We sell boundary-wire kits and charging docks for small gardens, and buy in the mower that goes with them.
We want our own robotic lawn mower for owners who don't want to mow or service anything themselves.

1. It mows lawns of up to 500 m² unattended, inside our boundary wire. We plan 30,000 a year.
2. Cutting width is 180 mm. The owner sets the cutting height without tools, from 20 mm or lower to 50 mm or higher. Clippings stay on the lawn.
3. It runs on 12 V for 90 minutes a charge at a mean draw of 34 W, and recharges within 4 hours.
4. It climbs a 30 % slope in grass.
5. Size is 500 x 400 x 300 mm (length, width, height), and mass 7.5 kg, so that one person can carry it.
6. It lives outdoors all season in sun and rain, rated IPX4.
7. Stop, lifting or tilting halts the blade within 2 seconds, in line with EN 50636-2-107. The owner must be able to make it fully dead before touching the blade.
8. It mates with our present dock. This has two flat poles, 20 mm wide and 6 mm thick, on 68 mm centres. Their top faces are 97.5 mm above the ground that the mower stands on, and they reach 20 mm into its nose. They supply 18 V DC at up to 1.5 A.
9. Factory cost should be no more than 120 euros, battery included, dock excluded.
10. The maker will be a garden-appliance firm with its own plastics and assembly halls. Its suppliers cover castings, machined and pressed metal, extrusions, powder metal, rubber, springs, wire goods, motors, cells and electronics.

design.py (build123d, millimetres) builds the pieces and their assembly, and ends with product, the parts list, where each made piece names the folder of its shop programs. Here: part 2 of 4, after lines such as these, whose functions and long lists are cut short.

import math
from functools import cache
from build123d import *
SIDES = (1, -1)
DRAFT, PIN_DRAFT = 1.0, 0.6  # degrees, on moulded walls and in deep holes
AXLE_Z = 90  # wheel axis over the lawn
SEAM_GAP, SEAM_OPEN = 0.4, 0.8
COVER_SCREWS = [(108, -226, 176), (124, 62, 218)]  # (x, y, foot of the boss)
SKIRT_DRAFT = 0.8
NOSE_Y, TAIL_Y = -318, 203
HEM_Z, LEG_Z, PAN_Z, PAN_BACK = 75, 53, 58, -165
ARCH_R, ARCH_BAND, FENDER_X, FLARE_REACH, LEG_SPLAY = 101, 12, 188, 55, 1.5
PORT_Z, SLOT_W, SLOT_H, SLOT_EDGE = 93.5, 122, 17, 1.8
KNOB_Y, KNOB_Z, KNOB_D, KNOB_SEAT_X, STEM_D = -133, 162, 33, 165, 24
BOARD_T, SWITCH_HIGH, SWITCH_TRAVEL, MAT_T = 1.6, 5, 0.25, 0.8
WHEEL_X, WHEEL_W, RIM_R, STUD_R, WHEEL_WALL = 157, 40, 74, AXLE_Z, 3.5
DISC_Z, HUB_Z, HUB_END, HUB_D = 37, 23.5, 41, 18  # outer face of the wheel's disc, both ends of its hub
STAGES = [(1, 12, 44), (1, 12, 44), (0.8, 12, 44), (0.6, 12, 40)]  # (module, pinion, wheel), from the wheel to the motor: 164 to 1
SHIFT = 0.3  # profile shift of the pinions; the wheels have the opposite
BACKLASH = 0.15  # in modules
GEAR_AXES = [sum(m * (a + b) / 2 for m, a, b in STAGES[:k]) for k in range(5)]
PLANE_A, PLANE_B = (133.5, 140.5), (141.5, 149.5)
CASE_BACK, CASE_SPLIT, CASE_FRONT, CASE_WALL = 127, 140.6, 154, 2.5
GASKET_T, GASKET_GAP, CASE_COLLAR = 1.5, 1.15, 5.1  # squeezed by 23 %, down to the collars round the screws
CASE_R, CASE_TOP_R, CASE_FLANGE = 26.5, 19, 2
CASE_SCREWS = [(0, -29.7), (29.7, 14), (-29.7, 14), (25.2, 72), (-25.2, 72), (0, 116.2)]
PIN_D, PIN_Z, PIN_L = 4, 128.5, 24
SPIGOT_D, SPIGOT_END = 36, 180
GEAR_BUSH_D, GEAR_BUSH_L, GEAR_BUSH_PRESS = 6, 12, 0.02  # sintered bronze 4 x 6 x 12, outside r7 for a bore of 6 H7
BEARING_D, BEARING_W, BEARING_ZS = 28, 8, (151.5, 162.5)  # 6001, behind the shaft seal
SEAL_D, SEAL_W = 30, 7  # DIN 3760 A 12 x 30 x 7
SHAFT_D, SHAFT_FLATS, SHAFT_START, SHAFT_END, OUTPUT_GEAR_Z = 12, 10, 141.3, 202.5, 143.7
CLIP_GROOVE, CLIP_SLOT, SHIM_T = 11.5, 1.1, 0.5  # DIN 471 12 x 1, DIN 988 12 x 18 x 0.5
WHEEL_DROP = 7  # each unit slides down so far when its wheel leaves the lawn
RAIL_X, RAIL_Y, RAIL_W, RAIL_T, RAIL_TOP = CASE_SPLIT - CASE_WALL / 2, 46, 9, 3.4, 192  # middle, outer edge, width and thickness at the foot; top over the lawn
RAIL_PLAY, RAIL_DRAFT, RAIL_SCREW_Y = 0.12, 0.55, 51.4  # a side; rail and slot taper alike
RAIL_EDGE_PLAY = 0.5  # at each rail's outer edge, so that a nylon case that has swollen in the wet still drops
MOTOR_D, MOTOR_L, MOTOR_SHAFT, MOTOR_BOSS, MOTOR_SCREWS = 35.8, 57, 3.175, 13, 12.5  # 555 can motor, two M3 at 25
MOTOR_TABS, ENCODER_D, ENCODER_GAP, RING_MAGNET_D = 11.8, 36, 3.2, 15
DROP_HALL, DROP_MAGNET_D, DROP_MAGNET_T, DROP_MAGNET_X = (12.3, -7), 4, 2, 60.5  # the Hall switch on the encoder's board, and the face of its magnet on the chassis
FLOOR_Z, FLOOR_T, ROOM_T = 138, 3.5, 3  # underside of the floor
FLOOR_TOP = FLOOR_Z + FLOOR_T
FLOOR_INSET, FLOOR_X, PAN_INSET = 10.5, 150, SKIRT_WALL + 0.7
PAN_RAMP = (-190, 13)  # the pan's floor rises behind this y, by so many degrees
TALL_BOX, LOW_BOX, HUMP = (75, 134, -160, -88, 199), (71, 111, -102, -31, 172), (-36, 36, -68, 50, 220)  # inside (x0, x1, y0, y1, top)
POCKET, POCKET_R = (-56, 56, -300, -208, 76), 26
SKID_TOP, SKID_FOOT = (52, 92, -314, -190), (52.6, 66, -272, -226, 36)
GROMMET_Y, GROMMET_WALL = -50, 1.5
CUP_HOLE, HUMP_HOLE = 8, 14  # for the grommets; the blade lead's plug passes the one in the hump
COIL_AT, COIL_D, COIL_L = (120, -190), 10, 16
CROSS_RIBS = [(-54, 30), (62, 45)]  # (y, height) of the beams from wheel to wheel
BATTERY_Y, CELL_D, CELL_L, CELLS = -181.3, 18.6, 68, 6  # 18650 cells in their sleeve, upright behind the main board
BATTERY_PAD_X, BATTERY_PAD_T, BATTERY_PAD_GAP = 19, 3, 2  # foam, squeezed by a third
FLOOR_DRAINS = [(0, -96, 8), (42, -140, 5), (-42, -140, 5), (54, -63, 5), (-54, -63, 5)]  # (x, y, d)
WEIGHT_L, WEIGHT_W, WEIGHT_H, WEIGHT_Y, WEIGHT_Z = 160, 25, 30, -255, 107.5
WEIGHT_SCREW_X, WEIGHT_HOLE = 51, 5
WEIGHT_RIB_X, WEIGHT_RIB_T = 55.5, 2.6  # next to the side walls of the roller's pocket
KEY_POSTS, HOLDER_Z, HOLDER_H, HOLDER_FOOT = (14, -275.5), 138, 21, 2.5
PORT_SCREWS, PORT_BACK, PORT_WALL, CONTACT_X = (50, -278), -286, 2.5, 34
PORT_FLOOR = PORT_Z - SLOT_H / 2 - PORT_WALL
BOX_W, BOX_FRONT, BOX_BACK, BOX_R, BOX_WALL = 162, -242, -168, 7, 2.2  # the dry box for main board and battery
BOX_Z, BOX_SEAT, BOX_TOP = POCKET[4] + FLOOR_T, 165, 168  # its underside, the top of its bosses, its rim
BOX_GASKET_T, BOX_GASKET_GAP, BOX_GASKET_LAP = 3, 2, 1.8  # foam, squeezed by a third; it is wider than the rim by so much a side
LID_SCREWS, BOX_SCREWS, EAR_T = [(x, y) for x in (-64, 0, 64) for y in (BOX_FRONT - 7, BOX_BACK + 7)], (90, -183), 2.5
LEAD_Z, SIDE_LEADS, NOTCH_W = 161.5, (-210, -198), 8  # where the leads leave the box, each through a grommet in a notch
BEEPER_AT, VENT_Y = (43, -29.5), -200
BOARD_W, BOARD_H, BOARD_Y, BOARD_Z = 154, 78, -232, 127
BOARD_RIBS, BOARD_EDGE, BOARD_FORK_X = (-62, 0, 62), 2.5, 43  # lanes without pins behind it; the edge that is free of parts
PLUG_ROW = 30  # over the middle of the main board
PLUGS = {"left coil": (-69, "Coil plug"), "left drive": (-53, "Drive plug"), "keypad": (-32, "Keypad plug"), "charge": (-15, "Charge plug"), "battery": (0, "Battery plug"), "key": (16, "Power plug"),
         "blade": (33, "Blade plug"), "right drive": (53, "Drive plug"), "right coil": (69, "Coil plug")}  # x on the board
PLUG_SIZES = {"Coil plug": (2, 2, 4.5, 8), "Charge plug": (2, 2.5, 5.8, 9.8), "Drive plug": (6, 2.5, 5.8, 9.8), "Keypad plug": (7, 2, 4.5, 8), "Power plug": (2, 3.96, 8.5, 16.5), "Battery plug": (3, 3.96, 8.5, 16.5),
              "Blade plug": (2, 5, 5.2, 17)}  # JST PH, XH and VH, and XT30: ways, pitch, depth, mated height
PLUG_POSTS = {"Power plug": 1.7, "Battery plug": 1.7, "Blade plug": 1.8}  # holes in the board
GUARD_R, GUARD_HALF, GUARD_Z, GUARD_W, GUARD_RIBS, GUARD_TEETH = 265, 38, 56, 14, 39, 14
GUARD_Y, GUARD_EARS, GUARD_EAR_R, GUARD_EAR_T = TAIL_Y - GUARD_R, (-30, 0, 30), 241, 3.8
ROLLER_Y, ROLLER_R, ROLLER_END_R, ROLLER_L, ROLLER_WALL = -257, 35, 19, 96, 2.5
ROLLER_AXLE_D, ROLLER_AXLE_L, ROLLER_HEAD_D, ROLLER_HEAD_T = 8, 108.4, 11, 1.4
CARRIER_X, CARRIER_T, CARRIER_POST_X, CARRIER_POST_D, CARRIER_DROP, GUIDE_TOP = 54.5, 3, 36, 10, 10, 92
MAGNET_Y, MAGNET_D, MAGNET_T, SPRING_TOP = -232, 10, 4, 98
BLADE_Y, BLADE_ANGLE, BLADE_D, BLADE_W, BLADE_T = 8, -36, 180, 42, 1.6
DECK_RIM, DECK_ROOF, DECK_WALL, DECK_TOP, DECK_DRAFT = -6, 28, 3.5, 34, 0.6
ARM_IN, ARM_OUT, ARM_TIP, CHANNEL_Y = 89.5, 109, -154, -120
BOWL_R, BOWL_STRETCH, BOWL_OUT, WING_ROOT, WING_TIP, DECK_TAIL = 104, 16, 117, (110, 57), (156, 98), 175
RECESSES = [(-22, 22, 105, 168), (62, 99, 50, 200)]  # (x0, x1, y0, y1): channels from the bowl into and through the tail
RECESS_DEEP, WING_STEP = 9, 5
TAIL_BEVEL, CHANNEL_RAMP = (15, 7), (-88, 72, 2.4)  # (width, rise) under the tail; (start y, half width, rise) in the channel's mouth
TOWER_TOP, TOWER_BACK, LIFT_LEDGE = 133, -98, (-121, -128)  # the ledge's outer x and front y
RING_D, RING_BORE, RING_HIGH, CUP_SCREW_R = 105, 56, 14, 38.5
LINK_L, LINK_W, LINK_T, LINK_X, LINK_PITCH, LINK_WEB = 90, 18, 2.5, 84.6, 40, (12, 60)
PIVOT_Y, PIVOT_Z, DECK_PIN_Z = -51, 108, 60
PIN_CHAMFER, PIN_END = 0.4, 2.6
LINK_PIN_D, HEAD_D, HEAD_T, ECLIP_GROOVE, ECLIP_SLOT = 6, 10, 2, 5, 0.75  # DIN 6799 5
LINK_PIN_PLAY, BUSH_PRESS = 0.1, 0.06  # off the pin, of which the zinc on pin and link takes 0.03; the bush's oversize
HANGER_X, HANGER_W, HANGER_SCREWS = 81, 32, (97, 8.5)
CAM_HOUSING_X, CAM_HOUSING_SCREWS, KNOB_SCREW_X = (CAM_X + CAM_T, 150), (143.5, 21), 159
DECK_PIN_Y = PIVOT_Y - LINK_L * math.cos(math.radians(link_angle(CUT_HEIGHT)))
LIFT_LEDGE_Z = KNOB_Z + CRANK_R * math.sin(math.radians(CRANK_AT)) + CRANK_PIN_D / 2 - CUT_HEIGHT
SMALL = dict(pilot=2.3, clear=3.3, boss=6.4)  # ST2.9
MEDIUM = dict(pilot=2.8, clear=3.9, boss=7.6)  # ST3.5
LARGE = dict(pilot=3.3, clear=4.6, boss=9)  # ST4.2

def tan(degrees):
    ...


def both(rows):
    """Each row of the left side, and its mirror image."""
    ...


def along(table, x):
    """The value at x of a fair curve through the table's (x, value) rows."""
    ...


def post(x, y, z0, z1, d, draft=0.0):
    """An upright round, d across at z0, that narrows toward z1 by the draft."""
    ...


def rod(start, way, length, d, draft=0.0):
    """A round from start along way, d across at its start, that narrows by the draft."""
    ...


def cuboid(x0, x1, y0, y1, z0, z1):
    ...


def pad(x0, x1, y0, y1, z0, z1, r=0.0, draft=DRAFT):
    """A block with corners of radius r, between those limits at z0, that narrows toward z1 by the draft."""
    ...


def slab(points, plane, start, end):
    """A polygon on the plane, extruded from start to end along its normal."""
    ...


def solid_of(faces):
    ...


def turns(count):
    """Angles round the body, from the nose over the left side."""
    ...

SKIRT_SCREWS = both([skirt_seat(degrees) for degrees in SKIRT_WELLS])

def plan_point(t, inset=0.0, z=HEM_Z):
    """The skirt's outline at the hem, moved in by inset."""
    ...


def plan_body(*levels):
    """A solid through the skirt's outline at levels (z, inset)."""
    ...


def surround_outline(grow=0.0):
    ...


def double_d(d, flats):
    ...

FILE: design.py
def gear_outline(module, teeth, shift, at):
    """Involute teeth of 20 degrees; one of them points at that angle."""
    pitch, involute = module * teeth / 2, lambda a: math.tan(a) - a
    base, tip, root = pitch * math.cos(math.radians(20)), pitch + module * (1 + shift), pitch - module * (1.25 - shift)
    thick = module * (math.pi / 2 + 2 * shift * tan(20) - BACKLASH / 2)
    half = lambda r: thick / (2 * pitch) + involute(math.radians(20)) - involute(math.acos(min(base / r, 1)))
    radii = [root + (tip - root) * k / 5 for k in range(6)]
    polar = lambda r, a: Vector(r * math.cos(a), r * math.sin(a))
    edges, step = [], 2 * math.pi / teeth
    for k in range(teeth):
        a = math.radians(at) + k * step
        rising, falling = [polar(r, a - half(r)) for r in radii], [polar(r, a + half(r)) for r in radii[::-1]]
        edges += [Edge.make_spline(rising), Edge.make_three_point_arc(rising[-1], polar(tip, a), falling[0]), Edge.make_spline(falling),
                  Edge.make_three_point_arc(falling[-1], polar(root, a + step / 2), polar(root, a + step - half(root)))]
    return Face(Wire(edges))


def pinion_teeth(stage, z0, z1):
    module, teeth, _ = STAGES[stage]
    return Solid.extrude(gear_outline(module, teeth, SHIFT, -90).moved(Pos(0, 0, z0)), (0, 0, z1 - z0))


def wheel_teeth(stage, z0, z1):
    module, _, teeth = STAGES[stage]
    return Solid.extrude(gear_outline(module, teeth, -SHIFT, 90 + 180 / teeth).moved(Pos(0, 0, z0)), (0, 0, z1 - z0))


GEAR_BORE = PIN_D + 0.15
GEAR_ENDS = {1: (PLANE_A[0] + 3, PLANE_B[1]), 2: (PLANE_A[0], PLANE_B[0] + 6), 3: (PLANE_A[0] + 0.5, PLANE_B[1] - 1.5)}  # along the pin, by axis


def make_output_gear():
    """It slides on the shaft's flats, and a circlip holds it against the inner bearing."""
    with BuildPart() as gear:
        add(wheel_teeth(0, OUTPUT_GEAR_Z, PLANE_B[1]))
        add(post(0, 0, PLANE_B[1], BEARING_ZS[0], 16.5))
        extrude(double_d(SHAFT_D + 0.12, SHAFT_FLATS + 0.12).moved(Pos(0, 0, PLANE_B[0])), amount=12, mode=Mode.SUBTRACT)
        with Locations((0, 0, PLANE_B[1])):
            with PolarLocations(13.6, 6):
                Hole(3.2)
    return gear.part


def make_third_gear():
    with BuildPart() as gear:
        add([wheel_teeth(1, GEAR_ENDS[1][0], PLANE_A[1]), pinion_teeth(0, PLANE_A[1], GEAR_ENDS[1][1])])
        with Locations((0, 0, PLANE_B[1])):
            Hole(GEAR_BUSH_D / 2)
            with PolarLocations(13.8, 6):
                Hole(3.5)
    return gear.part


def web_pocket(z0, z1, inner, outer):
    return post(0, 0, z0, z1, outer, DRAFT) - post(0, 0, z0, z1, inner, -DRAFT)


def make_second_gear():
    start, end = GEAR_ENDS[2]
    with BuildPart() as gear:
        add([pinion_teeth(1, start, PLANE_B[0]), wheel_teeth(2, PLANE_B[0], end - 0.5), post(0, 0, end - 0.5, end, 8)])
        add([web_pocket(end - 0.5, PLANE_B[0] + 2.4, 8.4, 28), post(0, 0, start, end, GEAR_BORE)], mode=Mode.SUBTRACT)
    return gear.part


def make_first_gear():
    start, end = GEAR_ENDS[3]
    with BuildPart() as gear:
        add([post(0, 0, start, start + 0.5, 7.6), wheel_teeth(3, start + 0.5, PLANE_A[1] - 0.5), pinion_teeth(2, PLANE_A[1] - 0.5, end)])
        add([web_pocket(start + 0.5, PLANE_A[1] - 2.7, 7.8, 18.4), post(0, 0, start, end, GEAR_BORE)], mode=Mode.SUBTRACT)
    return gear.part


def make_motor_pinion():
    with BuildPart() as pinion:
        add(pinion_teeth(3, PLANE_A[0], PLANE_A[1] - 0.5))
        add(post(0, 0, *PLANE_A, MOTOR_SHAFT - 0.025), mode=Mode.SUBTRACT)
    return pinion.part


def case_outline(grow, z):
    """The gearcase seen along the axle: round the output gear, straight past the third gear, narrowing to the motor."""
    low, high, knee, top = CASE_R + grow, CASE_TOP_R + grow, GEAR_AXES[1], GEAR_AXES[4]
    lean = math.asin((low - high) / (top - knee))
    on = lambda r, y, a: (r * math.cos(a), y + r * math.sin(a))
    with BuildSketch(Plane.XY.offset(z)) as outline:
        with BuildLine():
            ThreePointArc((-low, 0), (0, -low), (low, 0))
            for a, b in ((0, lean), (math.pi, math.pi - lean)):
                Line(on(low, 0, a), on(low, knee, a))
                ThreePointArc(on(low, knee, a), on(low, knee, (a + b) / 2), on(low, knee, b))
                Line(on(low, knee, b), on(high, top, b))
            ThreePointArc(on(high, top, lean), (0, top + high), on(high, top, math.pi - lean))
        make_face()
    return outline.sketch.face()


def case_body(grow, split, end):
    return Solid.make_loft([case_outline(grow, split).outer_wire(), case_outline(grow - abs(end - split) * tan(DRAFT), end).outer_wire()], ruled=True)


def case_half(split, end):
    """A cup from the split to its end, with flange and screw ears."""
    way = math.copysign(1, end - split)
    with BuildPart() as half:
        add([case_body(0, split, end), case_body(CASE_FLANGE, split, split + way * CASE_WALL)])
        add([post(x, y, split, split + way * CASE_WALL, 9, DRAFT) for x, y in CASE_SCREWS])
        add(case_body(-CASE_WALL, split, end - way * CASE_WALL), mode=Mode.SUBTRACT)
    return half.part


def rail(side):
    """It slides in a slot of the chassis; the mower's weight keeps its top against a washer. A web ties it to the case."""
    foot, top = FLOOR_TOP + WHEEL_DROP - AXLE_Z, RAIL_TOP - AXLE_Z
    sections = []
    for y in (foot, top):
        more = (y - foot) * tan(RAIL_DRAFT)
        inner, outer, near, far = RAIL_Y - RAIL_W, RAIL_Y + more, RAIL_X - RAIL_T / 2 - more, RAIL_X + RAIL_T / 2 + more
        corners = [(inner, CASE_SPLIT), (inner + 0.3, far), (outer - 0.3, far), (outer, CASE_SPLIT), (outer - 0.05, near), (inner + 0.05, near)]
        sections.append(Wire.make_polygon([(side * x, y, z) for x, z in corners]))
    web = pad(0, side * (RAIL_Y - RAIL_W + 1), foot, top, CASE_SPLIT, CASE_SPLIT - CASE_WALL, 0, 0)
    ribs = [pad(0, side * (RAIL_Y - RAIL_W - 2), y - 1, y + 1, CASE_SPLIT - 1, CASE_BACK + 5, 0, PIN_DRAFT) for y in (foot + 1.5, top - 1.5)]
    return Solid.make_loft(sections, ruled=True).fuse(web, *ribs) - case_body(-1, CASE_SPLIT + 1, CASE_BACK)


def make_gearcase():
    """The inner half, which carries the motor and both rails."""
    floor = CASE_BACK + CASE_WALL
    with BuildPart() as case:
        add([case_half(CASE_SPLIT, CASE_BACK), *(rail(side) for side in SIDES)])
        for x, y in CASE_SCREWS:
            outward = math.degrees(math.atan2(y - min(max(y, 0), GEAR_AXES[4]), x))
            add([post(x, y, CASE_SPLIT - 1, CASE_BACK + 1, 7, DRAFT), Pos(x, y) * Rot(0, 0, outward) * pad(-4.8, 0, -2.8, 2.8, CASE_SPLIT - 1, CASE_BACK + 1)])
        add([post(x, y, CASE_SPLIT, CASE_SPLIT + GASKET_GAP, CASE_COLLAR) for x, y in CASE_SCREWS])
        add([post(0, GEAR_AXES[k], floor, GEAR_ENDS[k][0] - 0.2, 8.4, DRAFT) for k in GEAR_ENDS])
        add([post(0, GEAR_AXES[k], PIN_Z, CASE_SPLIT, PIN_D - 0.02) for k in GEAR_ENDS], mode=Mode.SUBTRACT)
        add([post(x, y, CASE_SPLIT + GASKET_GAP, CASE_BACK + 2.6, SMALL["pilot"] + 0.2, PIN_DRAFT) for x, y in CASE_SCREWS], mode=Mode.SUBTRACT)
        add([post(x, GEAR_AXES[4], CASE_BACK, floor, d) for x, d in ((0, MOTOR_BOSS + 0.1), (MOTOR_SCREWS, 3.3), (-MOTOR_SCREWS, 3.3))], mode=Mode.SUBTRACT)
    return case.part


def make_gearcase_lid():
    """The outer half, with the spigot for the seal and both bearings; the shaft's clips hold their outer rings against the shoulder between them."""
    split, roof, (first, second) = CASE_SPLIT + GASKET_GAP, CASE_FRONT - CASE_WALL, BEARING_ZS
    seat, seal = BEARING_D / 2 - 0.04, SPIGOT_END - SEAL_W
    with BuildPart() as lid:
        add(case_half(split, CASE_FRONT))
        add([post(0, GEAR_AXES[k], roof, GEAR_ENDS[k][1] + 0.2, 8.4, DRAFT) for k in GEAR_ENDS])
        add(post(0, 0, CASE_FRONT, SPIGOT_END, SPIGOT_D - 0.2, 0.6))
        with BuildSketch(Plane.XZ):
            Polygon((0, first), (seat + 0.4, first), (seat, first + 0.6), (seat, first + BEARING_W), (seat - 1.3, first + BEARING_W), (seat - 1.2, second), (seat, second), (seat, second + BEARING_W - 0.6),
                    (seat + 0.5, seal), (SEAL_D / 2 - 0.09, seal), (SEAL_D / 2 + 0.02, SPIGOT_END - 0.6), (SEAL_D / 2 + 0.4, SPIGOT_END), (0, SPIGOT_END), align=None)
        revolve(axis=Axis.Z, mode=Mode.SUBTRACT)
        add([post(0, GEAR_AXES[k], split, PIN_Z + PIN_L + 0.2, PIN_D + 0.05) for k in GEAR_ENDS], mode=Mode.SUBTRACT)
        add([post(x, y, split, split + CASE_WALL, SMALL["clear"]) for x, y in CASE_SCREWS], mode=Mode.SUBTRACT)
    return lid.part


def gasket_outline():
    with BuildSketch() as outline:
        add(case_outline(CASE_FLANGE, 0))
        add(case_outline(-CASE_WALL, 0), mode=Mode.SUBTRACT)
        with Locations(*CASE_SCREWS):
            Circle(CASE_COLLAR / 2 + 0.1, mode=Mode.SUBTRACT)
    return outline.sketch.face()


def make_gearcase_gasket():
    with BuildPart() as gasket:
        extrude(gasket_outline(), amount=GASKET_T, dir=(0, 0, 1))
    return gasket.part


SHAFT_GROOVES = (OUTPUT_GEAR_Z - 0.1 - CLIP_SLOT, BEARING_ZS[1] + BEARING_W, WHEEL_X + HUB_END + SHIM_T + 0.2)
SHAFT_FLAT_SPANS = ((SHAFT_START, BEARING_ZS[0]), (WHEEL_X + HUB_Z, SHAFT_END))


def make_wheel_shaft():
    with BuildPart() as shaft:
        add(post(0, 0, SHAFT_START, SHAFT_END, SHAFT_D))
        chamfer(shaft.edges().filter_by(GeomType.CIRCLE), 0.5)
        add([post(0, 0, z, z + CLIP_SLOT, SHAFT_D + 1) - post(0, 0, z, z + CLIP_SLOT, CLIP_GROOVE) for z in SHAFT_GROOVES], mode=Mode.SUBTRACT)
        add([cuboid(side * SHAFT_FLATS / 2, side * SHAFT_D, -SHAFT_D, SHAFT_D, *span) for side in SIDES for span in SHAFT_FLAT_SPANS], mode=Mode.SUBTRACT)
    return shaft.part


ENCODER_PLUG_Y, ENCODER_BORE, MOTOR_TAB_HOLE = 11.5, 5, 3.2


def make_encoder_board():
    """Soldered on the motor's two tabs; one Hall switch lies under the ring magnet's face, and the other faces a magnet on the chassis until the wheel drops."""
    with BuildPart() as board:
        with BuildSketch():
            Circle(ENCODER_D / 2)
            Circle(ENCODER_BORE / 2, mode=Mode.SUBTRACT)
            with Locations((MOTOR_TABS, 0), (-MOTOR_TABS, 0)):
                Circle(MOTOR_TAB_HOLE / 2, mode=Mode.SUBTRACT)
        extrude(amount=BOARD_T)
    return board.part


def tower(x, y, base, top, size, from_above=False):
    """The outside, the hollow and the screw's hole of a post that is cored from below. For a screw from above it ends in a plain boss."""
    d, roof = size["boss"] + 5.5, top - 12 if from_above else top
    outside = post(x, y, roof, base, d, -0.7)
    hollow = post(x, y, roof - FLOOR_T, base - FLOOR_T - 0.5, d - 4.8, -0.7)
    if from_above:
        return outside.fuse(post(x, y, top, roof, size["boss"], -DRAFT)), hollow, post(x, y, top, top - 14, size["pilot"] + 0.2, PIN_DRAFT)
    return outside, hollow, post(x, y, top, top - FLOOR_T - 0.5, size["clear"])


def towers():
    base = lambda y: PAN_Z + FLOOR_T if y < PAN_BACK else FLOOR_TOP
    return [*(tower(x, y, base(y), foot, LARGE) for x, y, foot in both(COVER_SCREWS)),
            *(tower(x, y, base(y), seat - 3, LARGE, True) for x, y, seat in SKIRT_SCREWS),
            *(tower(x, y, POCKET[4] + FLOOR_T, HOLDER_Z, MEDIUM, True) for x, y in both([KEY_POSTS])),
            *(tower(x, y, PAN_Z + FLOOR_T, BOX_SEAT - EAR_T, MEDIUM, True) for x, y in both([BOX_SCREWS]))]


def raised(box, side, wall, foot):
    """A room that rises from the floor, or with its wall."""
    x0, x1, y0, y1, top = box
    grow = wall + (FLOOR_Z - foot) * tan(DRAFT)
    return pad(side * (x0 - grow), side * (x1 + grow), y0 - grow, y1 + grow, foot, top + wall, (30 if box is HUMP else 7) + grow)


def raised_rooms(wall, foot):
    return [raised(HUMP, 1, wall, foot), *(raised(box, side, wall, foot) for box in (TALL_BOX, LOW_BOX) for side in SIDES)]


def roller_pocket(wall, foot):
    x0, x1, y0, y1, top = POCKET
    grow = wall + (PAN_Z - foot) * tan(DRAFT)
    return pad(x0 - grow, x1 + grow, y0 - grow, y1 + grow, foot, top + wall, POCKET_R + grow)


def skid(side, inset):
    with BuildPart() as runner:
        for (x0, x1, y0, y1), z, r in ((SKID_TOP, PAN_Z + inset + 0.5, 9), (SKID_FOOT[:4], SKID_FOOT[4] + inset, 4)):
            with BuildSketch(Plane((side * (x0 + x1) / 2, (y0 + y1) / 2, z))):
                RectangleRounded(x1 - x0 - 2 * inset, y1 - y0 - 2.4 * inset, r - inset)
        loft(ruled=True)
        add(plan_body((20, PAN_INSET + 1.4 + inset), (PAN_Z + 6, PAN_INSET + 0.7 + inset * 0.9)), mode=Mode.INTERSECT)
    return runner.part


def nose_side(wall):
    """All that lies ahead of the nose pan's back wall, or ahead of that wall's thickness."""
    y = lambda z: PAN_BACK - wall + (z - PAN_Z) * tan(0.7)
    return slab([(-400, 0), (y(0), 0), (y(200), 200), (-400, 200)], Plane.YZ, -250, 250)


def pan_ramp(wall):
    """All that lies under the rising rear end of the nose pan, or under its thickness."""
    (start, angle), end = PAN_RAMP, PAN_BACK + 3
    return slab([(start, PAN_Z + wall), (end, PAN_Z + wall + (end - start) * tan(angle)), (end, PAN_Z - 5), (start + 1, PAN_Z - 5)], Plane.YZ, -250, 250)


GUARD_TOP, PAN_LIP = HEM_Z - SEAM_GAP, HEM_Z + 1


def pan_room():
    """The inside of the nose pan, with the hollow skids and round the roller's pocket."""
    with BuildPart() as room:
        add(plan_body((PAN_Z + FLOOR_T, PAN_INSET + FLOOR_T), (FLOOR_Z + 20, PAN_INSET + FLOOR_T - 1.5)) & nose_side(FLOOR_T))
        add([skid(side, FLOOR_T) for side in SIDES])
        add([roller_pocket(FLOOR_T, 20), pan_ramp(FLOOR_T)], mode=Mode.SUBTRACT)
    return room.part


def floor_notches():
    notches = [cuboid(side * (CASE_BACK - 2), side * 200, -35, 35, FLOOR_Z - 0.5, FLOOR_TOP + 0.5) for side in SIDES]
    notches += [cuboid(side * FLOOR_X, side * 200, -ARCH_R - 7, ARCH_R + 7, FLOOR_Z - 0.5, FLOOR_TOP + 0.5) for side in SIDES]
    return notches


def cam_notch():
    """The way for the cam housing, through the right box's wall and the floor beside it."""
    half = 13.4
    with BuildPart() as notch:
        with BuildSketch(Plane.YZ.offset(6 - TALL_BOX[1])):
            with BuildLine():
                Polyline((KNOB_Y - half, KNOB_Z), (KNOB_Y - half - 0.5, FLOOR_Z - 1), (KNOB_Y + half + 0.5, FLOOR_Z - 1), (KNOB_Y + half, KNOB_Z))
                ThreePointArc((KNOB_Y + half, KNOB_Z), (KNOB_Y, KNOB_Z + half), (KNOB_Y - half, KNOB_Z))
            make_face()
        extrude(amount=-70)
    return notch.part


def standing_boss(x, y, base, top, size, deep=9):
    """A boss on the floor, and the pilot for a screw from its top."""
    return post(x, y, top, base, size["boss"], -DRAFT), post(x, y, top, top - deep, size["pilot"] + 0.15, PIN_DRAFT)


def blind_boss(x, y, mouth, end, size):
    """A boss behind the floor, and the pilot for a screw through the floor."""
    return post(x, y, mouth, end, size["boss"] + 0.4, DRAFT), post(x, y, mouth, end + math.copysign(1.8, mouth - end), size["pilot"] + 0.15, PIN_DRAFT)


def guard_screws():
    return [(GUARD_EAR_R * math.sin(math.radians(a)), GUARD_Y + GUARD_EAR_R * math.cos(math.radians(a))) for a in GUARD_EARS]

def cam_housing_screws():
    return [(-CAM_HOUSING_SCREWS[0], KNOB_Y + side * CAM_HOUSING_SCREWS[1]) for side in SIDES]


def hanger_screws():
    return both([(HANGER_SCREWS[0], PIVOT_Y + side * HANGER_SCREWS[1]) for side in SIDES])


def rail_screws():
    return both([(RAIL_X, side * RAIL_SCREW_Y) for side in SIDES])


def rail_guide(x, y):
    """The outside of a guide for a drive unit's rail, and its hollows: the slot."""
    way, half, end = math.copysign(1, y), RAIL_T / 2 + RAIL_PLAY, RAIL_Y + RAIL_EDGE_PLAY
    outside = pad(x - half - 3.4, x + half + 3.4, way * (RAIL_Y - RAIL_W + 0.5), y, FLOOR_TOP - 0.5, RAIL_TOP, 0, RAIL_DRAFT).fuse(post(x, y, RAIL_TOP, FLOOR_TOP - 0.5, LARGE["boss"], -0.7))
    slot = lambda grow, z0, draft: pad(x - half - grow, x + half + grow, way * (RAIL_Y - RAIL_W - 1), way * (end + grow), z0, RAIL_TOP, 0, -draft)
    lead_in = pad(x - half - 0.3, x + half + 0.3, way * (RAIL_Y - RAIL_W - 1), way * (end - RAIL_PLAY), RAIL_TOP - 1.2, RAIL_TOP, 0, -30)
    return outside, [slot(0, FLOOR_TOP, RAIL_DRAFT), lead_in, post(x, y, RAIL_TOP, RAIL_TOP - 16, LARGE["pilot"] + 0.2, PIN_DRAFT), post(x, y, FLOOR_Z, RAIL_TOP - 18, 5.2, PIN_DRAFT)]


def drop_magnets():
    """The middle of each one's face."""
    return [(side * DROP_MAGNET_X, -side * DROP_HALL[0], AXLE_Z + GEAR_AXES[4] + DROP_HALL[1]) for side in SIDES]


def magnet_post(x, y, z):
    """A T-shaped post, with a seat that is open at the top."""
    way, r, top = math.copysign(1, x), DROP_MAGNET_D / 2 + 0.05, z + 1.5
    face, back = x - way * 0.2, x - way * DROP_MAGNET_T
    stem = [pad(face - way * 3, face, y - 3.6, y + 3.6, top, FLOOR_TOP - 0.5, 0, -RAIL_DRAFT), pad(face - way * 8, face - way, y - 0.7, y + 0.7, top - 8, FLOOR_TOP - 0.5, 0, -RAIL_DRAFT)]
    return stem[0].fuse(stem[1]).cut(rod((back, y, z), (way, 0, 0), 3, 2 * r), cuboid(back, x + way, y - r, y + r, z, top))


CLIP_AT = (52, -95)  # the clips that grip the drive leads


def chassis_bosses():
    roof = POCKET[4] + FLOOR_T
    bosses = [standing_boss(x, y, roof - 1, PORT_FLOOR, SMALL, 7) for x, y in both([PORT_SCREWS])]
    bosses += [blind_boss(x, y, FLOOR_Z, FLOOR_TOP + 9, MEDIUM) for x, y in guard_screws() + cam_housing_screws()]
    bosses += [standing_boss(x, y, roof - 1, WEIGHT_Z, LARGE, 26) for x, y in both([(WEIGHT_SCREW_X, WEIGHT_Y)])]
    return bosses


def weight_ribs():
    """The nose weight lies on these, which brace its bosses when the mower runs into something."""
    return [pad(x - WEIGHT_RIB_T / 2, x + WEIGHT_RIB_T / 2, y - WEIGHT_W / 2, y + WEIGHT_W / 2, POCKET[4] + FLOOR_T - 1, WEIGHT_Z, 0, PIN_DRAFT) for x, y in both([(WEIGHT_RIB_X, WEIGHT_Y)])]


def splash_walls():
    """Walls that brace the rails' guides, and with the gearcase between them keep the wheels' spray out of the hood."""
    walls = []
    for side in SIDES:
        for y0, y1 in ((RAIL_SCREW_Y + 3, ARCH_R + 4), (-RAIL_SCREW_Y - 3, TALL_BOX[3] + 7)):
            top = slab([(y0, FLOOR_Z + 1), (y1, FLOOR_Z + 1), (y1 - math.copysign(1, y1), 174), (y0, RAIL_TOP - 2)], Plane.YZ, side * 130, side * 150)
            walls.append(top & slab([(side * (RAIL_X + dx), z) for dx, z in ((-1.65, FLOOR_Z), (1.65, FLOOR_Z), (1.1, RAIL_TOP), (-1.1, RAIL_TOP))], Plane.XZ, -120, 120))
    return walls


def floor_ribs():
    """Two beams that carry the floor from wheel to wheel, and stiffeners behind them."""
    beams = [pad(-RAIL_X, RAIL_X, y - 1.35, y + 1.35, FLOOR_TOP - 0.5, FLOOR_TOP + high, 0, 0.6) for y, high in CROSS_RIBS]
    ribs = [pad(x - 1.1, x + 1.1, CROSS_RIBS[1][0] if abs(x) > 30 else 44, 150 if abs(x) > 30 else 168, FLOOR_TOP - 0.5, FLOOR_TOP + 14, 0, 0.6) for x in (-78, -20, 20, 78)]
    return [*beams, *ribs, pad(-104, 104, 118.9, 121.1, FLOOR_TOP - 0.5, FLOOR_TOP + 13, 0, 0.6)]


def cable_clips():
    return [pad(x + way * 1.6, x + way * 3.6, y - 4, y + 4, FLOOR_TOP - 0.5, FLOOR_TOP + 14, 0, 0.6) for x, y in both([CLIP_AT]) for way in SIDES]


def drains():
    """In the floor under the keypad, in the nose pan, and in the foot of each skid."""
    x, y, z = SKID_FOOT[1] - FLOOR_T, sum(SKID_FOOT[2:4]) / 2, SKID_FOOT[4]
    holes = [post(a, b, FLOOR_TOP + 0.5, FLOOR_Z - 0.5, d, DRAFT) for a, b, d in FLOOR_DRAINS]
    return holes + [hole for side in SIDES for hole in (post(side * 100, -198, PAN_Z - 1, PAN_Z + 4, 5), pad(side * (x - 2.4), side * (x - 0.2), y - 6, y + 6, z - 1, z + FLOOR_T + 0.5, 1, 0))]


def grommet_seat(x, y, under, d):
    """A hole in a wall that is thinned from above to the grommet's groove."""
    return post(x, y, under - 1, under + 2, d).fuse(post(x, y, under + GROMMET_WALL, under + 5, d + 7, -30))


def spring_tower(wall):
    return post(0, ROLLER_Y, SPRING_TOP + wall, POCKET[4] + (1 if wall else -1), 9.6 + 1.6 * wall, -DRAFT)


def make_chassis():
    roof = POCKET[4] + FLOOR_T
    posts, bosses, guides = towers(), chassis_bosses(), [rail_guide(x, y) for x, y in rail_screws()]
    with BuildPart() as chassis:
        add(plan_body((PAN_Z, PAN_INSET + 0.3), (PAN_LIP, PAN_INSET)) & nose_side(0))  # the nose pan, which the skirt sits over
        add((plan_body((PAN_LIP - 1, PAN_INSET + 0.6), (FLOOR_Z + 1, PAN_INSET + 1.5)) & nose_side(0)) - nose_side(FLOOR_T))
        add(plan_body((FLOOR_Z, FLOOR_INSET), (FLOOR_TOP, FLOOR_INSET + 0.1)) - nose_side(FLOOR_T))
        add(floor_notches(), mode=Mode.SUBTRACT)
        add([skid(side, 0) for side in SIDES])
        add(roller_pocket(FLOOR_T, PAN_Z + 1))
        add([pan_room(), roller_pocket(0, 20)], mode=Mode.SUBTRACT)
        add(raised_rooms(ROOM_T, FLOOR_Z + 1))
        add([*splash_walls(), *floor_ribs(), *weight_ribs(), *cable_clips(), *(outside for outside, _ in guides), *(magnet_post(*place) for place in drop_magnets())])
        add(raised_rooms(0, FLOOR_Z - 0.5), mode=Mode.SUBTRACT)
        add([*(outside for outside, _, _ in posts), *(boss for boss, _ in bosses), spring_tower(2.5)])
        add([post(x, y, GUIDE_TOP, roof - 1, CARRIER_POST_D + 4.6, -DRAFT) for x, y in both([(CARRIER_POST_X, ROLLER_Y)])])
        add([post(x, y, PAN_Z + FLOOR_T + 8, PAN_Z + 1, COIL_D + 3.6, -DRAFT) for x, y in both([COIL_AT])])
        add([*(hollow for _, hollow, _ in posts), *(hollow for _, hollows in guides for hollow in hollows), spring_tower(0), cam_notch(), pan_ramp(0)], mode=Mode.SUBTRACT)
        add([*(hole for _, _, hole in posts), *(pilot for _, pilot in bosses)], mode=Mode.SUBTRACT)
        add([post(x, y, GUIDE_TOP, POCKET[4] - 1, CARRIER_POST_D + 0.4, -0.6) for x, y in both([(CARRIER_POST_X, ROLLER_Y)])], mode=Mode.SUBTRACT)
        add([post(x, y, PAN_Z + FLOOR_T, PAN_Z + 20, COIL_D + 0.1) for x, y in both([COIL_AT])], mode=Mode.SUBTRACT)
        add([post(x, y, LOW_BOX[4] - 1, LOW_BOX[4] + 4, 4.5) for x, y in hanger_screws()], mode=Mode.SUBTRACT)
        add([grommet_seat(0, GROMMET_Y, HUMP[4], HUMP_HOLE), *drains()], mode=Mode.SUBTRACT)
    return chassis.part


def guard_section(points, half):
    with BuildPart() as part:
        with BuildSketch(Plane((0, GUARD_Y, 0), x_dir=Vector(0, 1, 0).rotate(Axis.Z, -half), z_dir=Vector(1, 0, 0).rotate(Axis.Z, -half))):
            Polygon(*points, align=None)
        revolve(axis=Axis((0, GUARD_Y, 0), (0, 0, 1)), revolution_arc=2 * half)
    return part.part


def guard_ends(z0=GUARD_Z - 1):
    """Its ends lean a little, for the mould."""
    cuts = []
    for side in SIDES:
        way = Vector(0, 1, 0).rotate(Axis.Z, -side * GUARD_HALF)
        across = Vector(side, 0, 0).rotate(Axis.Z, -side * GUARD_HALF)
        plane = Plane(Vector(0, GUARD_Y, 0), x_dir=across, z_dir=across.cross(Vector(0, 0, 1)))
        reach = 300 * plane.z_dir.dot(way)
        cuts.append(slab([(-0.6, z0), (0, GUARD_TOP), (-1.2, FLOOR_Z + 1), (20, FLOOR_Z + 1), (20, z0)], plane, reach * 0.7, reach))
    return cuts


def make_rear_guard():
    """A ribbed edge under the tail, which keeps feet from the blade."""
    outer, inner, wall = GUARD_R - 2, GUARD_R - GUARD_W, 2.5
    lean = (FLOOR_Z - GUARD_Z) * tan(DRAFT)
    with BuildPart() as guard:
        add(guard_section([(inner, GUARD_Z), (outer - 2.5, GUARD_Z), (outer, GUARD_TOP), (outer - wall, GUARD_TOP), (outer - wall - 2.2, GUARD_Z + wall), (inner + wall, GUARD_Z + wall),
                           (inner + wall - lean, FLOOR_Z), (inner - lean, FLOOR_Z)], GUARD_HALF + 1))
        rib = Solid.make_loft([Wire.make_polygon([(r0, -w, z), (r1, -w, z), (r1, w, z), (r0, w, z)]) for r0, r1, w, z in ((outer - 3.2, outer - 1, 1.6, GUARD_Z + 1), (outer - 1, GUARD_R, 2, GUARD_TOP))], ruled=True)
        tooth = Solid.make_loft([Wire.make_polygon([(r0, -w, z), (r1, -w, z), (r1, w, z), (r0, w, z)]) for r0, r1, w, z in ((inner - 3, inner + 1, 0.8, GUARD_Z + 0.5), (inner - lean - 3, inner - lean + 1, 1.6, FLOOR_Z))], ruled=True)
        with Locations((0, GUARD_Y)):
            with PolarLocations(0, GUARD_RIBS, start_angle=90 - GUARD_HALF + 1, angular_range=2 * GUARD_HALF - 2, endpoint=True):
                add(rib)
            with PolarLocations(0, GUARD_TEETH, start_angle=90 - GUARD_HALF + 3, angular_range=2 * GUARD_HALF - 6, endpoint=True):
                add(tooth)
            with PolarLocations(0, len(GUARD_EARS), start_angle=90 + GUARD_EARS[0], angular_range=GUARD_EARS[-1] - GUARD_EARS[0], endpoint=True):
                add(pad(GUARD_EAR_R - 7, inner - lean + 1.5, -12, 12, FLOOR_Z, FLOOR_Z - GUARD_EAR_T, 1))
        add([*guard_ends(), *(post(x, y, FLOOR_Z - GUARD_EAR_T, FLOOR_Z, MEDIUM["clear"]) for x, y in guard_screws())], mode=Mode.SUBTRACT)
    return guard.part


def slot_funnel(wall):
    """The charging slot, or with its wall: it narrows toward its back."""
    with BuildPart() as funnel:
        for y in (NOSE_Y - 4, PORT_BACK + wall):
            less = 2 * (y - NOSE_Y) * tan(DRAFT) - 2 * wall
            with BuildSketch(Plane((0, y, PORT_Z), x_dir=(1, 0, 0), z_dir=(0, -1, 0))):
                SlotOverall(SLOT_W - less, SLOT_H - less)
        loft(ruled=True)
    return funnel.part


def slot_divider(wall):
    """The nose in the middle of the slot, which keeps the dock's two poles apart."""
    with BuildPart() as nose:
        for y, wide, high in ((PORT_BACK + 3, 30, 12.4), (PORT_BACK - 16 + wall, 18, 11.6)):
            with BuildSketch(Plane((0, y, PORT_Z), x_dir=(1, 0, 0), z_dir=(0, -1, 0))):
                RectangleRounded(wide - 2 * wall, high - 2 * wall, 3.5 - wall)
        loft(ruled=True)
    return nose.part


def nose_wall(inset):
    return plan_body(*((z, inset + (z - HEM_Z) * tan(SKIRT_DRAFT)) for z in (50, 130)))


def slot_mouth():
    """The bevel round the slot's mouth, which follows the curve of the nose."""
    straight, skin = (SLOT_W - SLOT_H) / 2, [plan_point(t / 10, (PORT_Z - HEM_Z) * tan(SKIRT_DRAFT)) for t in range(-1, 5)]
    nose_y = lambda x: along([(p.X, p.Y) for p in skin], abs(x))

    def ring(grow, y):
        r = SLOT_H / 2 + grow
        half = [[(straight * k / 4, r) for k in range(-4, 5)], [(straight + r * math.sin(a), r * math.cos(a)) for a in turns(16)[:9]]]
        return [Edge.make_spline([(side * x, y(x), PORT_Z + side * z) for x, z in run]) for side in SIDES for run in half]

    wide, narrow = SLOT_EDGE + 0.6, -0.9
    rings = [ring(wide, lambda x: NOSE_Y - 5), ring(wide, lambda x: nose_y(x) - 1), ring(narrow, lambda x: nose_y(x) + SLOT_EDGE + 0.5), ring(narrow, lambda x: PORT_BACK - 17)]
    return solid_of([Face(Wire(rings[0])), *(Face.make_surface_from_curves(*pair) for a, b in zip(rings, rings[1:]) for pair in zip(a, b)), Face(Wire(rings[-1]))])


CONTACT_T, CONTACT_W, CONTACT_Z, CONTACT_Y, CONTACT_SCREW_Z = 0.4, 12, PORT_Z + 3.5, PORT_BACK + 9, PORT_Z - 3.5


def make_charging_port():
    x, y = PORT_SCREWS
    with BuildPart() as port:
        add((nose_wall(0) & Solid.extrude(surround_outline().moved(Pos(0, -285, 0)), (0, -50, 0))) - nose_wall(2.5))
        add(slot_funnel(PORT_WALL) & nose_wall(1.2))
        lean = (y - NOSE_Y) * tan(PIN_DRAFT)
        add([(Plane.XZ * pad(side * x - 6.5, side * x + 6.5, PORT_FLOOR - lean, PORT_FLOOR + 3 + lean, -NOSE_Y, -y - 5, 0, PIN_DRAFT)) & nose_wall(1.2) for side in SIDES])
        add([rod((side * CONTACT_X, CONTACT_Y, CONTACT_SCREW_Z), (0, -1, 0), 8, SMALL["boss"], -DRAFT) for side in SIDES])
        add([slot_funnel(0) - slot_divider(0), slot_mouth()], mode=Mode.SUBTRACT)
        add(slot_divider(2), mode=Mode.SUBTRACT)
        for side in SIDES:
            add(cuboid(side * CONTACT_X - CONTACT_W / 2 - 0.5, side * CONTACT_X + CONTACT_W / 2 + 0.5, PORT_BACK - 1, PORT_BACK + 4, CONTACT_Z - 2.6, CONTACT_Z + 2.6), mode=Mode.SUBTRACT)
            add([rod((side * CONTACT_X, CONTACT_Y, CONTACT_SCREW_Z), (0, -1, 0), 7.6, SMALL["pilot"]), Plane.XZ * pad(side * x - 1.6, side * x + 1.6, PORT_FLOOR - 1, PORT_FLOOR + 4, 2 - y, -y - 6, 0, -DRAFT)], mode=Mode.SUBTRACT)
    return port.part


CONTACT_FOOT, CONTACT_LEAF, CONTACT_BEND_R, CONTACT_TIP, CONTACT_TIP_ANGLE = 12, 23, 1.2, 5, 25


def make_charging_contact():
    """A free leaf with a lead-in: only the dock's pole, which slides under it, bends it. Its foot lies on z = 0, and the leaf hangs down at +x."""
    t, corner = CONTACT_T, CONTACT_Z - CONTACT_SCREW_Z
    knee = Vector(corner - t / 2, -CONTACT_LEAF)
    with BuildPart() as contact:
        with BuildSketch(Plane.XZ):
            with BuildLine():
                FilletPolyline((corner - CONTACT_FOOT, t / 2), (knee.X, t / 2), knee, knee + Vector(0, -CONTACT_TIP).rotate(Axis.Z, CONTACT_TIP_ANGLE), radius=CONTACT_BEND_R + t / 2)
            trace(line_width=t)
        extrude(amount=CONTACT_W / 2, both=True)
        with Locations((0, 0, t)):
            Hole(1.6)
    return contact.part


BOX_FLOOR, LID_UNDER = BOX_Z + BOX_WALL, BOX_TOP + BOX_GASKET_GAP
BOX_EXITS = {**{name: ((-PLUGS[name][0], BOX_BACK - BOX_WALL / 2, LEAD_Z), (0, 1, 0)) for name in ("left drive", "right drive", "keypad", "blade")},
             **{name: ((side * (BOX_W - BOX_WALL) / 2, y, LEAD_Z), (side, 0, 0)) for side, names in zip(SIDES, (("left coil", "charge"), ("right coil", "key"))) for name, y in zip(names, SIDE_LEADS)}}


def box_body(grow, z0, z1, draft=DRAFT):
    return pad(-BOX_W / 2 - grow, BOX_W / 2 + grow, BOX_FRONT - grow, BOX_BACK + grow, z0, z1, BOX_R + grow, draft)


def exit_place(name):
    """In the middle of the box's wall: z runs out along the lead, and y up."""
    at, way = BOX_EXITS[name]
    return Plane(at, x_dir=Vector(0, 0, 1).cross(Vector(way)), z_dir=way).location


def lead_notch(grow, half):
    """A U round the lead that widens toward the rim."""
    r, high = NOTCH_W / 2 + grow, BOX_TOP - LEAD_Z
    with BuildPart() as notch:
        with BuildSketch():
            with BuildLine():
                Polyline((r, 0), (r + high * tan(3), high), (-r - high * tan(3), high), (-r, 0))
                ThreePointArc((-r, 0), (0, -r), (r, 0))
            make_face()
        extrude(amount=half, both=True)
    return notch.part


def box_ribs():
    """The board slides down between three ribs behind it and a guide at each end, and stands on two sills; the pack stands between two corners."""
    rib = lambda x0, x1, y0, y1, top: pad(x0, x1, y0, y1, BOX_FLOOR - 0.5, top, 0, 0.55)
    face, half, front = BOARD_Y + BOARD_T + 0.1, CELLS * CELL_D / 2 + 0.2, BATTERY_Y - CELL_D / 2 - 0.2
    ribs = [rib(x - 1.25, x + 1.25, BOX_FRONT, BOARD_Y, BOARD_Z + PLUG_ROW - 7) for x in BOARD_RIBS]
    for side in SIDES:
        x = side * BOARD_RIBS[-1]
        ribs += [rib(x - 0.7, x + 0.7, BOARD_Y - 1, face + 2, BOARD_Z - BOARD_H / 2), rib(side * (BOARD_W / 2 - BOARD_EDGE), side * BOX_W / 2, face, face + 2.3, BOARD_Z + 10)]
        ribs += [rib(side * half, side * (half + 2.1), front - 1, BOX_BACK, BOX_FLOOR + 40), rib(side * (half - 16), side * (half + 2.1), front - 2.1, front, BOX_FLOOR + 40)]
    return [part & box_body(-BOX_WALL / 2, BOX_SEAT, BOX_Z) for part in ribs]


def make_board_box():
    """A tub that keeps main board and battery dry. Every plug is in sight and in reach while the lid is off; the beeper sounds, and the box breathes, through a membrane in its floor."""
    x, y = BOX_SCREWS
    with BuildPart() as box:
        add([box_body(0, BOX_SEAT, BOX_Z), box_body(0, BOX_SEAT, BOX_TOP)])
        add([pad(side * (BOX_W / 2 - 1), side * (x + 6), y - 6, y + 6, BOX_SEAT, BOX_SEAT - EAR_T, 1) for side in SIDES])
        for a, b in LID_SCREWS:
            add([post(a, b, BOX_SEAT, BOX_SEAT - 11, SMALL["boss"], DRAFT), pad(a - 0.9, a + 0.9, b, b + math.copysign(8, BATTERY_Y - b), BOX_SEAT, BOX_SEAT - 10)])
        add(box_body(-BOX_WALL, BOX_TOP, BOX_FLOOR), mode=Mode.SUBTRACT)
        add(box_ribs())
        add([exit_place(name) * lead_notch(0, BOX_WALL) for name in BOX_EXITS], mode=Mode.SUBTRACT)
        add([post(a, b, BOX_SEAT, BOX_SEAT - 9, SMALL["pilot"] + 0.1, PIN_DRAFT) for a, b in LID_SCREWS], mode=Mode.SUBTRACT)
        add([post(-BEEPER_AT[0], VENT_Y, BOX_Z, BOX_FLOOR, 5), *(post(a, b, BOX_SEAT - EAR_T, BOX_SEAT, MEDIUM["clear"]) for a, b in both([BOX_SCREWS]))], mode=Mode.SUBTRACT)
    return box.part


def make_box_gasket():
    with BuildPart() as gasket:
        with BuildSketch():
            for grow, mode in ((BOX_GASKET_LAP - 0.1, Mode.ADD), (-BOX_WALL - BOX_GASKET_LAP, Mode.SUBTRACT)):
                RectangleRounded(BOX_W + 2 * grow, BOX_BACK - BOX_FRONT + 2 * grow, BOX_R + grow, mode=mode)
        extrude(amount=BOX_GASKET_T)
    return gasket.part


def make_board_lid():
    """It goes on when all is plugged in, and its ears land on the box's bosses with the gasket squeezed. Two forks take the board's upper edge, and two posts hold the pack down."""
    edge, roof = BOARD_Z + BOARD_H / 2, LID_UNDER + 0.5
    with BuildPart() as lid:
        add(box_body(BOX_GASKET_LAP + 1.9, BOX_SEAT, LID_UNDER + BOX_WALL))
        add([pad(x - 4.5, x + 4.5, y + math.copysign(4.3, BATTERY_Y - y), y - math.copysign(4.5, BATTERY_Y - y), BOX_SEAT, BOX_SEAT + EAR_T, 1) for x, y in LID_SCREWS])
        add([box_body(BOX_GASKET_LAP, BOX_SEAT, LID_UNDER), *(post(x, y, BOX_SEAT, BOX_SEAT + EAR_T, SMALL["clear"]) for x, y in LID_SCREWS)], mode=Mode.SUBTRACT)
        for side in SIDES:
            x, at = side * BOARD_FORK_X, side * BATTERY_PAD_X
            add(pad(x - 0.8, x + 0.8, BOARD_Y - 4, BOX_BACK - 6, roof, edge - BOARD_EDGE))
            add(pad(x - 2, x + 2, BOARD_Y - 0.05, BOARD_Y + BOARD_T + 0.05, edge + 0.1, edge - BOARD_EDGE, 0, -15), mode=Mode.SUBTRACT)
            add([pad(at - a, at + a, BATTERY_Y - b, BATTERY_Y + b, BOX_FLOOR + CELL_L + BATTERY_PAD_GAP, roof, 0, -0.55) for a, b in ((0.6, 6), (4, 0.6))])
    return lid.part


def make_main_board():
    with BuildPart() as board:
        with BuildSketch():
            RectangleRounded(BOARD_W, BOARD_H, 3)
            for x, kind in PLUGS.values():
                ways, pitch = PLUG_SIZES[kind][:2]
                if kind in PLUG_POSTS:
                    with Locations((x, PLUG_ROW)):
                        with GridLocations(pitch, 0, ways, 1):
                            Circle(PLUG_POSTS[kind] / 2, mode=Mode.SUBTRACT)
        extrude(amount=BOARD_T)
    return board.part


def make_nose_weight():
    """Bar steel over the roller. It balances the drives' torque: climbing 30 % at their rated 3 N m, the roller still carries about 5 N, twice what keeps its carrier up."""
    with BuildPart() as weight:
        Box(WEIGHT_L, WEIGHT_W, WEIGHT_H, align=(Align.CENTER, Align.CENTER, Align.MIN))
        with Locations(*both([(WEIGHT_SCREW_X, 0, WEIGHT_H)])):
            Hole(WEIGHT_HOLE / 2)
    return weight.part


def make_battery_pad():
    with BuildPart() as foam:
        with BuildSketch():
            RectangleRounded(12, 16, 3)
        extrude(amount=BATTERY_PAD_T)
    return foam.part


def roller_body(wall):
    radius = ((ROLLER_L / 2) ** 2 + (ROLLER_R - ROLLER_END_R) ** 2) / (2 * (ROLLER_R - ROLLER_END_R))
    end = ROLLER_L / 2 - wall
    with BuildPart() as barrel:
        with BuildSketch(Plane.XZ) as half:
            with BuildLine():
                at = lambda z: (ROLLER_R - radius + math.sqrt((radius - wall) ** 2 - z * z) - z * tan(0.6), z)
                ThreePointArc(at(0), at(end / 2), at(end))
                Polyline(at(end), (0, end), (0, 0), at(0))
            make_face()
            fillet(half.vertices().sort_by_distance(at(end))[0], 3.5 - wall)
        revolve(axis=Axis.Z)
    return barrel.part


def make_roller_half():
    """Two of these are welded rim to rim; the three ribs of each reach into the other and centre it."""
    end = ROLLER_L / 2
    with BuildPart() as half:
        add(roller_body(0))
        add(roller_body(ROLLER_WALL), mode=Mode.SUBTRACT)
        add([post(0, 0, end - 14, end - 1, ROLLER_AXLE_D + 5, -DRAFT), post(0, 0, end - 1, end + 2, ROLLER_AXLE_D + 5, DRAFT)])
        rib = (pad(ROLLER_R - 9, ROLLER_R + 2, -0.8, 0.8, 0, end - 8, 0, -0.6) & roller_body(1)).fuse(pad(ROLLER_R - 9, ROLLER_R - ROLLER_WALL - 0.15, -0.8, 0.8, 0, -2.5, 0, 0.6))
        with PolarLocations(0, 3, start_angle=30):
            add(rib)
        add(post(0, 0, end + 2, end - 14, ROLLER_AXLE_D + 0.6, PIN_DRAFT), mode=Mode.SUBTRACT)
    return half.part


def make_roller_axle():
    """Its head bears at z = 0; the knurl under the head bites into the carrier."""
    with BuildPart() as axle:
        add([post(0, 0, 0, ROLLER_AXLE_L, ROLLER_AXLE_D), post(0, 0, 0, -ROLLER_HEAD_T, ROLLER_HEAD_D)])
        ends = axle.edges().filter_by(GeomType.CIRCLE).sort_by(Axis.Z)
        chamfer([ends[0], ends[-1]], PIN_CHAMFER)
    return axle.part


CARRIER_TOP = POCKET[4]
CARRIER_POST_TOP, MAGNET_Z = GUIDE_TOP + CARRIER_DROP, CARRIER_TOP - 0.2 - MAGNET_T


def make_roller_carrier():
    """It drops when the nose is lifted, and takes its magnet away from the main board's Hall switch."""
    under = CARRIER_TOP - CARRIER_T
    with BuildPart() as carrier:
        add(pad(-CARRIER_X, CARRIER_X, ROLLER_Y - 16, ROLLER_Y + 16, under, CARRIER_TOP, 2, 0))
        add(pad(-7.5, 7.5, ROLLER_Y, MAGNET_Y + 7.5, CARRIER_TOP, MAGNET_Z - 1.4, 4, DRAFT) - cuboid(-10, 10, ROLLER_Y - 1, MAGNET_Y - 7, 0, under))
        for side in SIDES:
            with BuildSketch(Plane.YZ.offset(side * (CARRIER_X - 2))):
                Polygon((ROLLER_Y - 14, under), (ROLLER_Y - 8, ROLLER_R), (ROLLER_Y - 5, ROLLER_R - 7.5), (ROLLER_Y + 5, ROLLER_R - 7.5), (ROLLER_Y + 8, ROLLER_R), (ROLLER_Y + 14, under), align=None)
            leg = extrude(amount=3, both=True, mode=Mode.PRIVATE)
            add(leg & pad(side * (CARRIER_X - 4.2), side * CARRIER_X, ROLLER_Y - 20, ROLLER_Y + 20, under, 20, 0, 0.55))
            add(post(side * CARRIER_POST_X, ROLLER_Y, CARRIER_POST_TOP, under + 1, CARRIER_POST_D - 0.3, -0.55))
            add([post(side * CARRIER_POST_X, ROLLER_Y, CARRIER_POST_TOP, CARRIER_POST_TOP - 11, MEDIUM["pilot"] + 0.15, PIN_DRAFT), post(side * CARRIER_POST_X, ROLLER_Y, under, CARRIER_POST_TOP - 13, 5.6, 0.6)], mode=Mode.SUBTRACT)
        add([rod((-60, ROLLER_Y, ROLLER_R), (1, 0, 0), 120, ROLLER_AXLE_D - 0.04), post(0, MAGNET_Y, MAGNET_Z, CARRIER_TOP, MAGNET_D + 0.1)], mode=Mode.SUBTRACT)
        add(post(0, ROLLER_Y, CARRIER_TOP - 0.5, CARRIER_TOP + 4, 7.2, 3))  # seat of the spring
        add(post(0, ROLLER_Y, under, CARRIER_TOP + 2, 3.8, 3), mode=Mode.SUBTRACT)
    return carrier.part


def deck_outline(grow, z):
    """Arms, bowl, wings and tail, seen from below."""
    arm, bowl = ARM_OUT + grow, BOWL_OUT + grow
    reach = math.sqrt(bowl ** 2 - arm ** 2)
    root, tip = Vector(WING_ROOT) + Vector(1, -0.4) * grow, Vector(WING_TIP) + Vector(1.4, 0) * grow
    flip = lambda p: (-p[0], p[1])
    with BuildSketch(Plane.XY.offset(z)) as outline:
        with BuildLine():
            half = [(arm, ARM_TIP - grow), (arm, BLADE_Y - reach), (bowl, BLADE_Y), tuple(root)[:2], tuple(tip)[:2]]
            Line(flip(half[0]), half[0])
            for points in (half, [flip(p) for p in half]):
                Line(*points[:2])
                ThreePointArc(*points[1:4])
                Line(*points[3:])
            ThreePointArc(half[-1], (0, DECK_TAIL + grow), flip(half[-1]))
        make_face()
        fillet([v for v in outline.vertices() if abs(v.X) > WING_TIP[0] - 10 or v.Y < ARM_TIP + 10], 5 + grow)
    return outline.sketch.face().outer_wire()


def deck_bowl(wall):
    """The room in which the blade turns; it is drawn out toward the tail."""
    lean = (DECK_ROOF - DECK_RIM + 2) * tan(4)
    with BuildPart() as bowl:
        with BuildSketch(Plane.XZ.offset(-BLADE_Y), mode=Mode.PRIVATE) as half:
            Polygon((0, DECK_RIM - 2), (BOWL_R + wall, DECK_RIM - 2), (BOWL_R + wall - lean, DECK_ROOF + wall), (0, DECK_ROOF + wall), align=None)
            fillet(half.vertices().group_by(Axis.Y)[-1].sort_by(Axis.X)[-1], 22 + wall)
        left = half.sketch.face()
        right = left.rotate(Axis((0, BLADE_Y, 0), (0, 0, 1)), 180)
        revolve(right, Axis((0, BLADE_Y, 0), (0, 0, 1)), 180)
        extrude([left, right], amount=BOWL_STRETCH, dir=(0, 1, 0))
        revolve(left.moved(Pos(0, BOWL_STRETCH)), Axis((0, BLADE_Y + BOWL_STRETCH, 0), (0, 0, 1)), 180)
    return bowl.part


def deck_channel(wall):
    """The way that the grass comes in by, between the arms."""
    x = lambda z: ARM_IN + wall - (z - DECK_RIM) * tan(DECK_DRAFT)
    roof = DECK_ROOF + wall - 0.4
    with BuildPart() as channel:
        with BuildSketch(Plane.XZ.offset(-BLADE_Y)) as section:
            Polygon((x(DECK_RIM - 2), DECK_RIM - 2), (x(roof), roof), (-x(roof), roof), (-x(DECK_RIM - 2), DECK_RIM - 2), align=None)
            fillet(section.vertices().group_by(Axis.Y)[-1], 14 + wall)
        extrude(amount=200)
        add(pad(-x(DECK_RIM - 2), x(DECK_RIM - 2), -220, CHANNEL_Y + wall, DECK_RIM - 2, 160, 0, DECK_DRAFT))
    return channel.part


def deck_recesses(wall):
    spans = [RECESSES[0], RECESSES[1], (-RECESSES[1][1], -RECESSES[1][0], *RECESSES[1][2:])]
    return [pad(x0 - wall, x1 + wall, y0 - wall, y1 + wall, DECK_RIM - 0.5, DECK_RIM + RECESS_DEEP + wall, 9 + wall, 25) for x0, x1, y0, y1 in spans]


def deck_reliefs(wall):
    """The step under each wing, the bevel under the tail, and the ramp in the channel's mouth."""
    under, x, (wide, rise), (start, half, lift) = DECK_RIM - 1, WING_ROOT[0] + 1 - wall * 0.4, TAIL_BEVEL, CHANNEL_RAMP
    step = DECK_RIM + WING_STEP + wall
    wings = [slab([(side * (x - 1 - wall), under), (side * (x + WING_STEP), step), (side * 200, step), (side * 200, under)], Plane.XZ, wall - WING_ROOT[1] + 5, -200) for side in SIDES]
    tail_r = (WING_TIP[0] ** 2 + (DECK_TAIL - WING_TIP[1]) ** 2) / (2 * (DECK_TAIL - WING_TIP[1]))
    height = lambda r: DECK_RIM + wall * 1.1 + (r - tail_r + wide) * rise / wide
    with BuildPart() as bevel:
        with BuildSketch(Plane((0, DECK_TAIL - tail_r, 0), x_dir=(0, 1, 0), z_dir=(1, 0, 0)).rotated((0, 0, -25))):
            Polygon(*((r, height(r)) for r in (tail_r - wide - 12, tail_r + 2)), (tail_r + 2, height(tail_r - wide - 12)), align=None)
        revolve(axis=Axis((0, DECK_TAIL - tail_r, 0), (0, 0, 1)), revolution_arc=50)
    roof, mouth = DECK_ROOF + wall - 0.4, CHANNEL_Y - 1
    ramp = Solid.make_loft([Wire.make_polygon([(-half - 6, y, z - 4), (half + 6, y, z - 4), (half - 6, y, z), (6 - half, y, z)]) for y, z in ((mouth, roof + lift), (2 * start - mouth, roof - lift))], ruled=True)
    return [*wings, bevel.part, ramp]

def deck_lump(wall):
    """The deck as a solid, or the hollow that is left in it from above."""
    grow = lambda z: (z - DECK_RIM) * tan(DECK_DRAFT) - wall
    with BuildPart() as lump:
        add(Solid.make_loft([deck_outline(grow(z), z) for z in (DECK_RIM + wall, TOWER_TOP + 10 + wall)], ruled=True))
        add(deck_channel(wall), mode=Mode.SUBTRACT)
        add(deck_bowl(wall), mode=Mode.SUBTRACT)
        add(deck_recesses(wall), mode=Mode.SUBTRACT)
        add(deck_reliefs(wall), mode=Mode.SUBTRACT)
    return lump.part


def over_deck():
    """All that lies over the deck's rim and over the two towers that take the links."""
    tower = [(-170, TOWER_TOP - 30), (LIFT_LEDGE[1] - 2, TOWER_TOP), (TOWER_BACK + 1, TOWER_TOP), (TOWER_BACK + 4, 60), (TOWER_BACK + 30, DECK_TOP), (220, DECK_TOP), (220, 200), (-170, 200)]
    with BuildPart() as above:
        add(slab(tower, Plane.YZ, -200, 200))
        add(pad(-ARM_IN + 2.5, ARM_IN - 2.5, CHANNEL_Y - 10, 0, DECK_TOP, 200, 0, -DECK_DRAFT))
    return above.part


def link_joints(y, z, gaps):
    """(y, z) of a lower and an upper joint. The deck's weight pulls the lower links and pushes the upper, and so closes so many gaps round the pins, counted from the hangers."""
    shift = gaps * LINK_PIN_PLAY / 2
    return [(y - shift, z), (y + shift, z + LINK_PITCH)]


def deck_holes():
    """The upper lie behind the lower by all the links' play, so that the deck hangs level."""
    return link_joints(DECK_PIN_Y, DECK_PIN_Z, 4)


def cup_screws():
    return [(CUP_SCREW_R * math.cos(math.radians(a)), CUP_SCREW_R * math.sin(math.radians(a))) for a in (45, 135, 225, 315)]


def make_deck():
    x, front = LIFT_LEDGE
    with BuildPart() as deck:
        add(deck_lump(0))
        add(deck_lump(DECK_WALL), mode=Mode.SUBTRACT)
        add(over_deck(), mode=Mode.SUBTRACT)
        add(pad(x, -ARM_OUT + 0.5, front, TOWER_BACK, TOWER_TOP, LIFT_LEDGE_Z))  # the height cam lifts the deck here
        add([rod((-130, y, z), (1, 0, 0), 260, LINK_PIN_D) for y, z in deck_holes()], mode=Mode.SUBTRACT)
        holes = [(0, 0, RING_BORE), *((a, b, MEDIUM["clear"]) for a, b in cup_screws())]
        add([post(a, BLADE_Y + b, DECK_ROOF - 1, DECK_TOP, d) for a, b, d in holes], mode=Mode.SUBTRACT)
        add([post(a, b, DECK_RIM - 1, DECK_RIM + WING_STEP + 4, 5) for a, b in both([(128, 96), (44, 140), (99, -100)])], mode=Mode.SUBTRACT)  # drains
    return deck.part
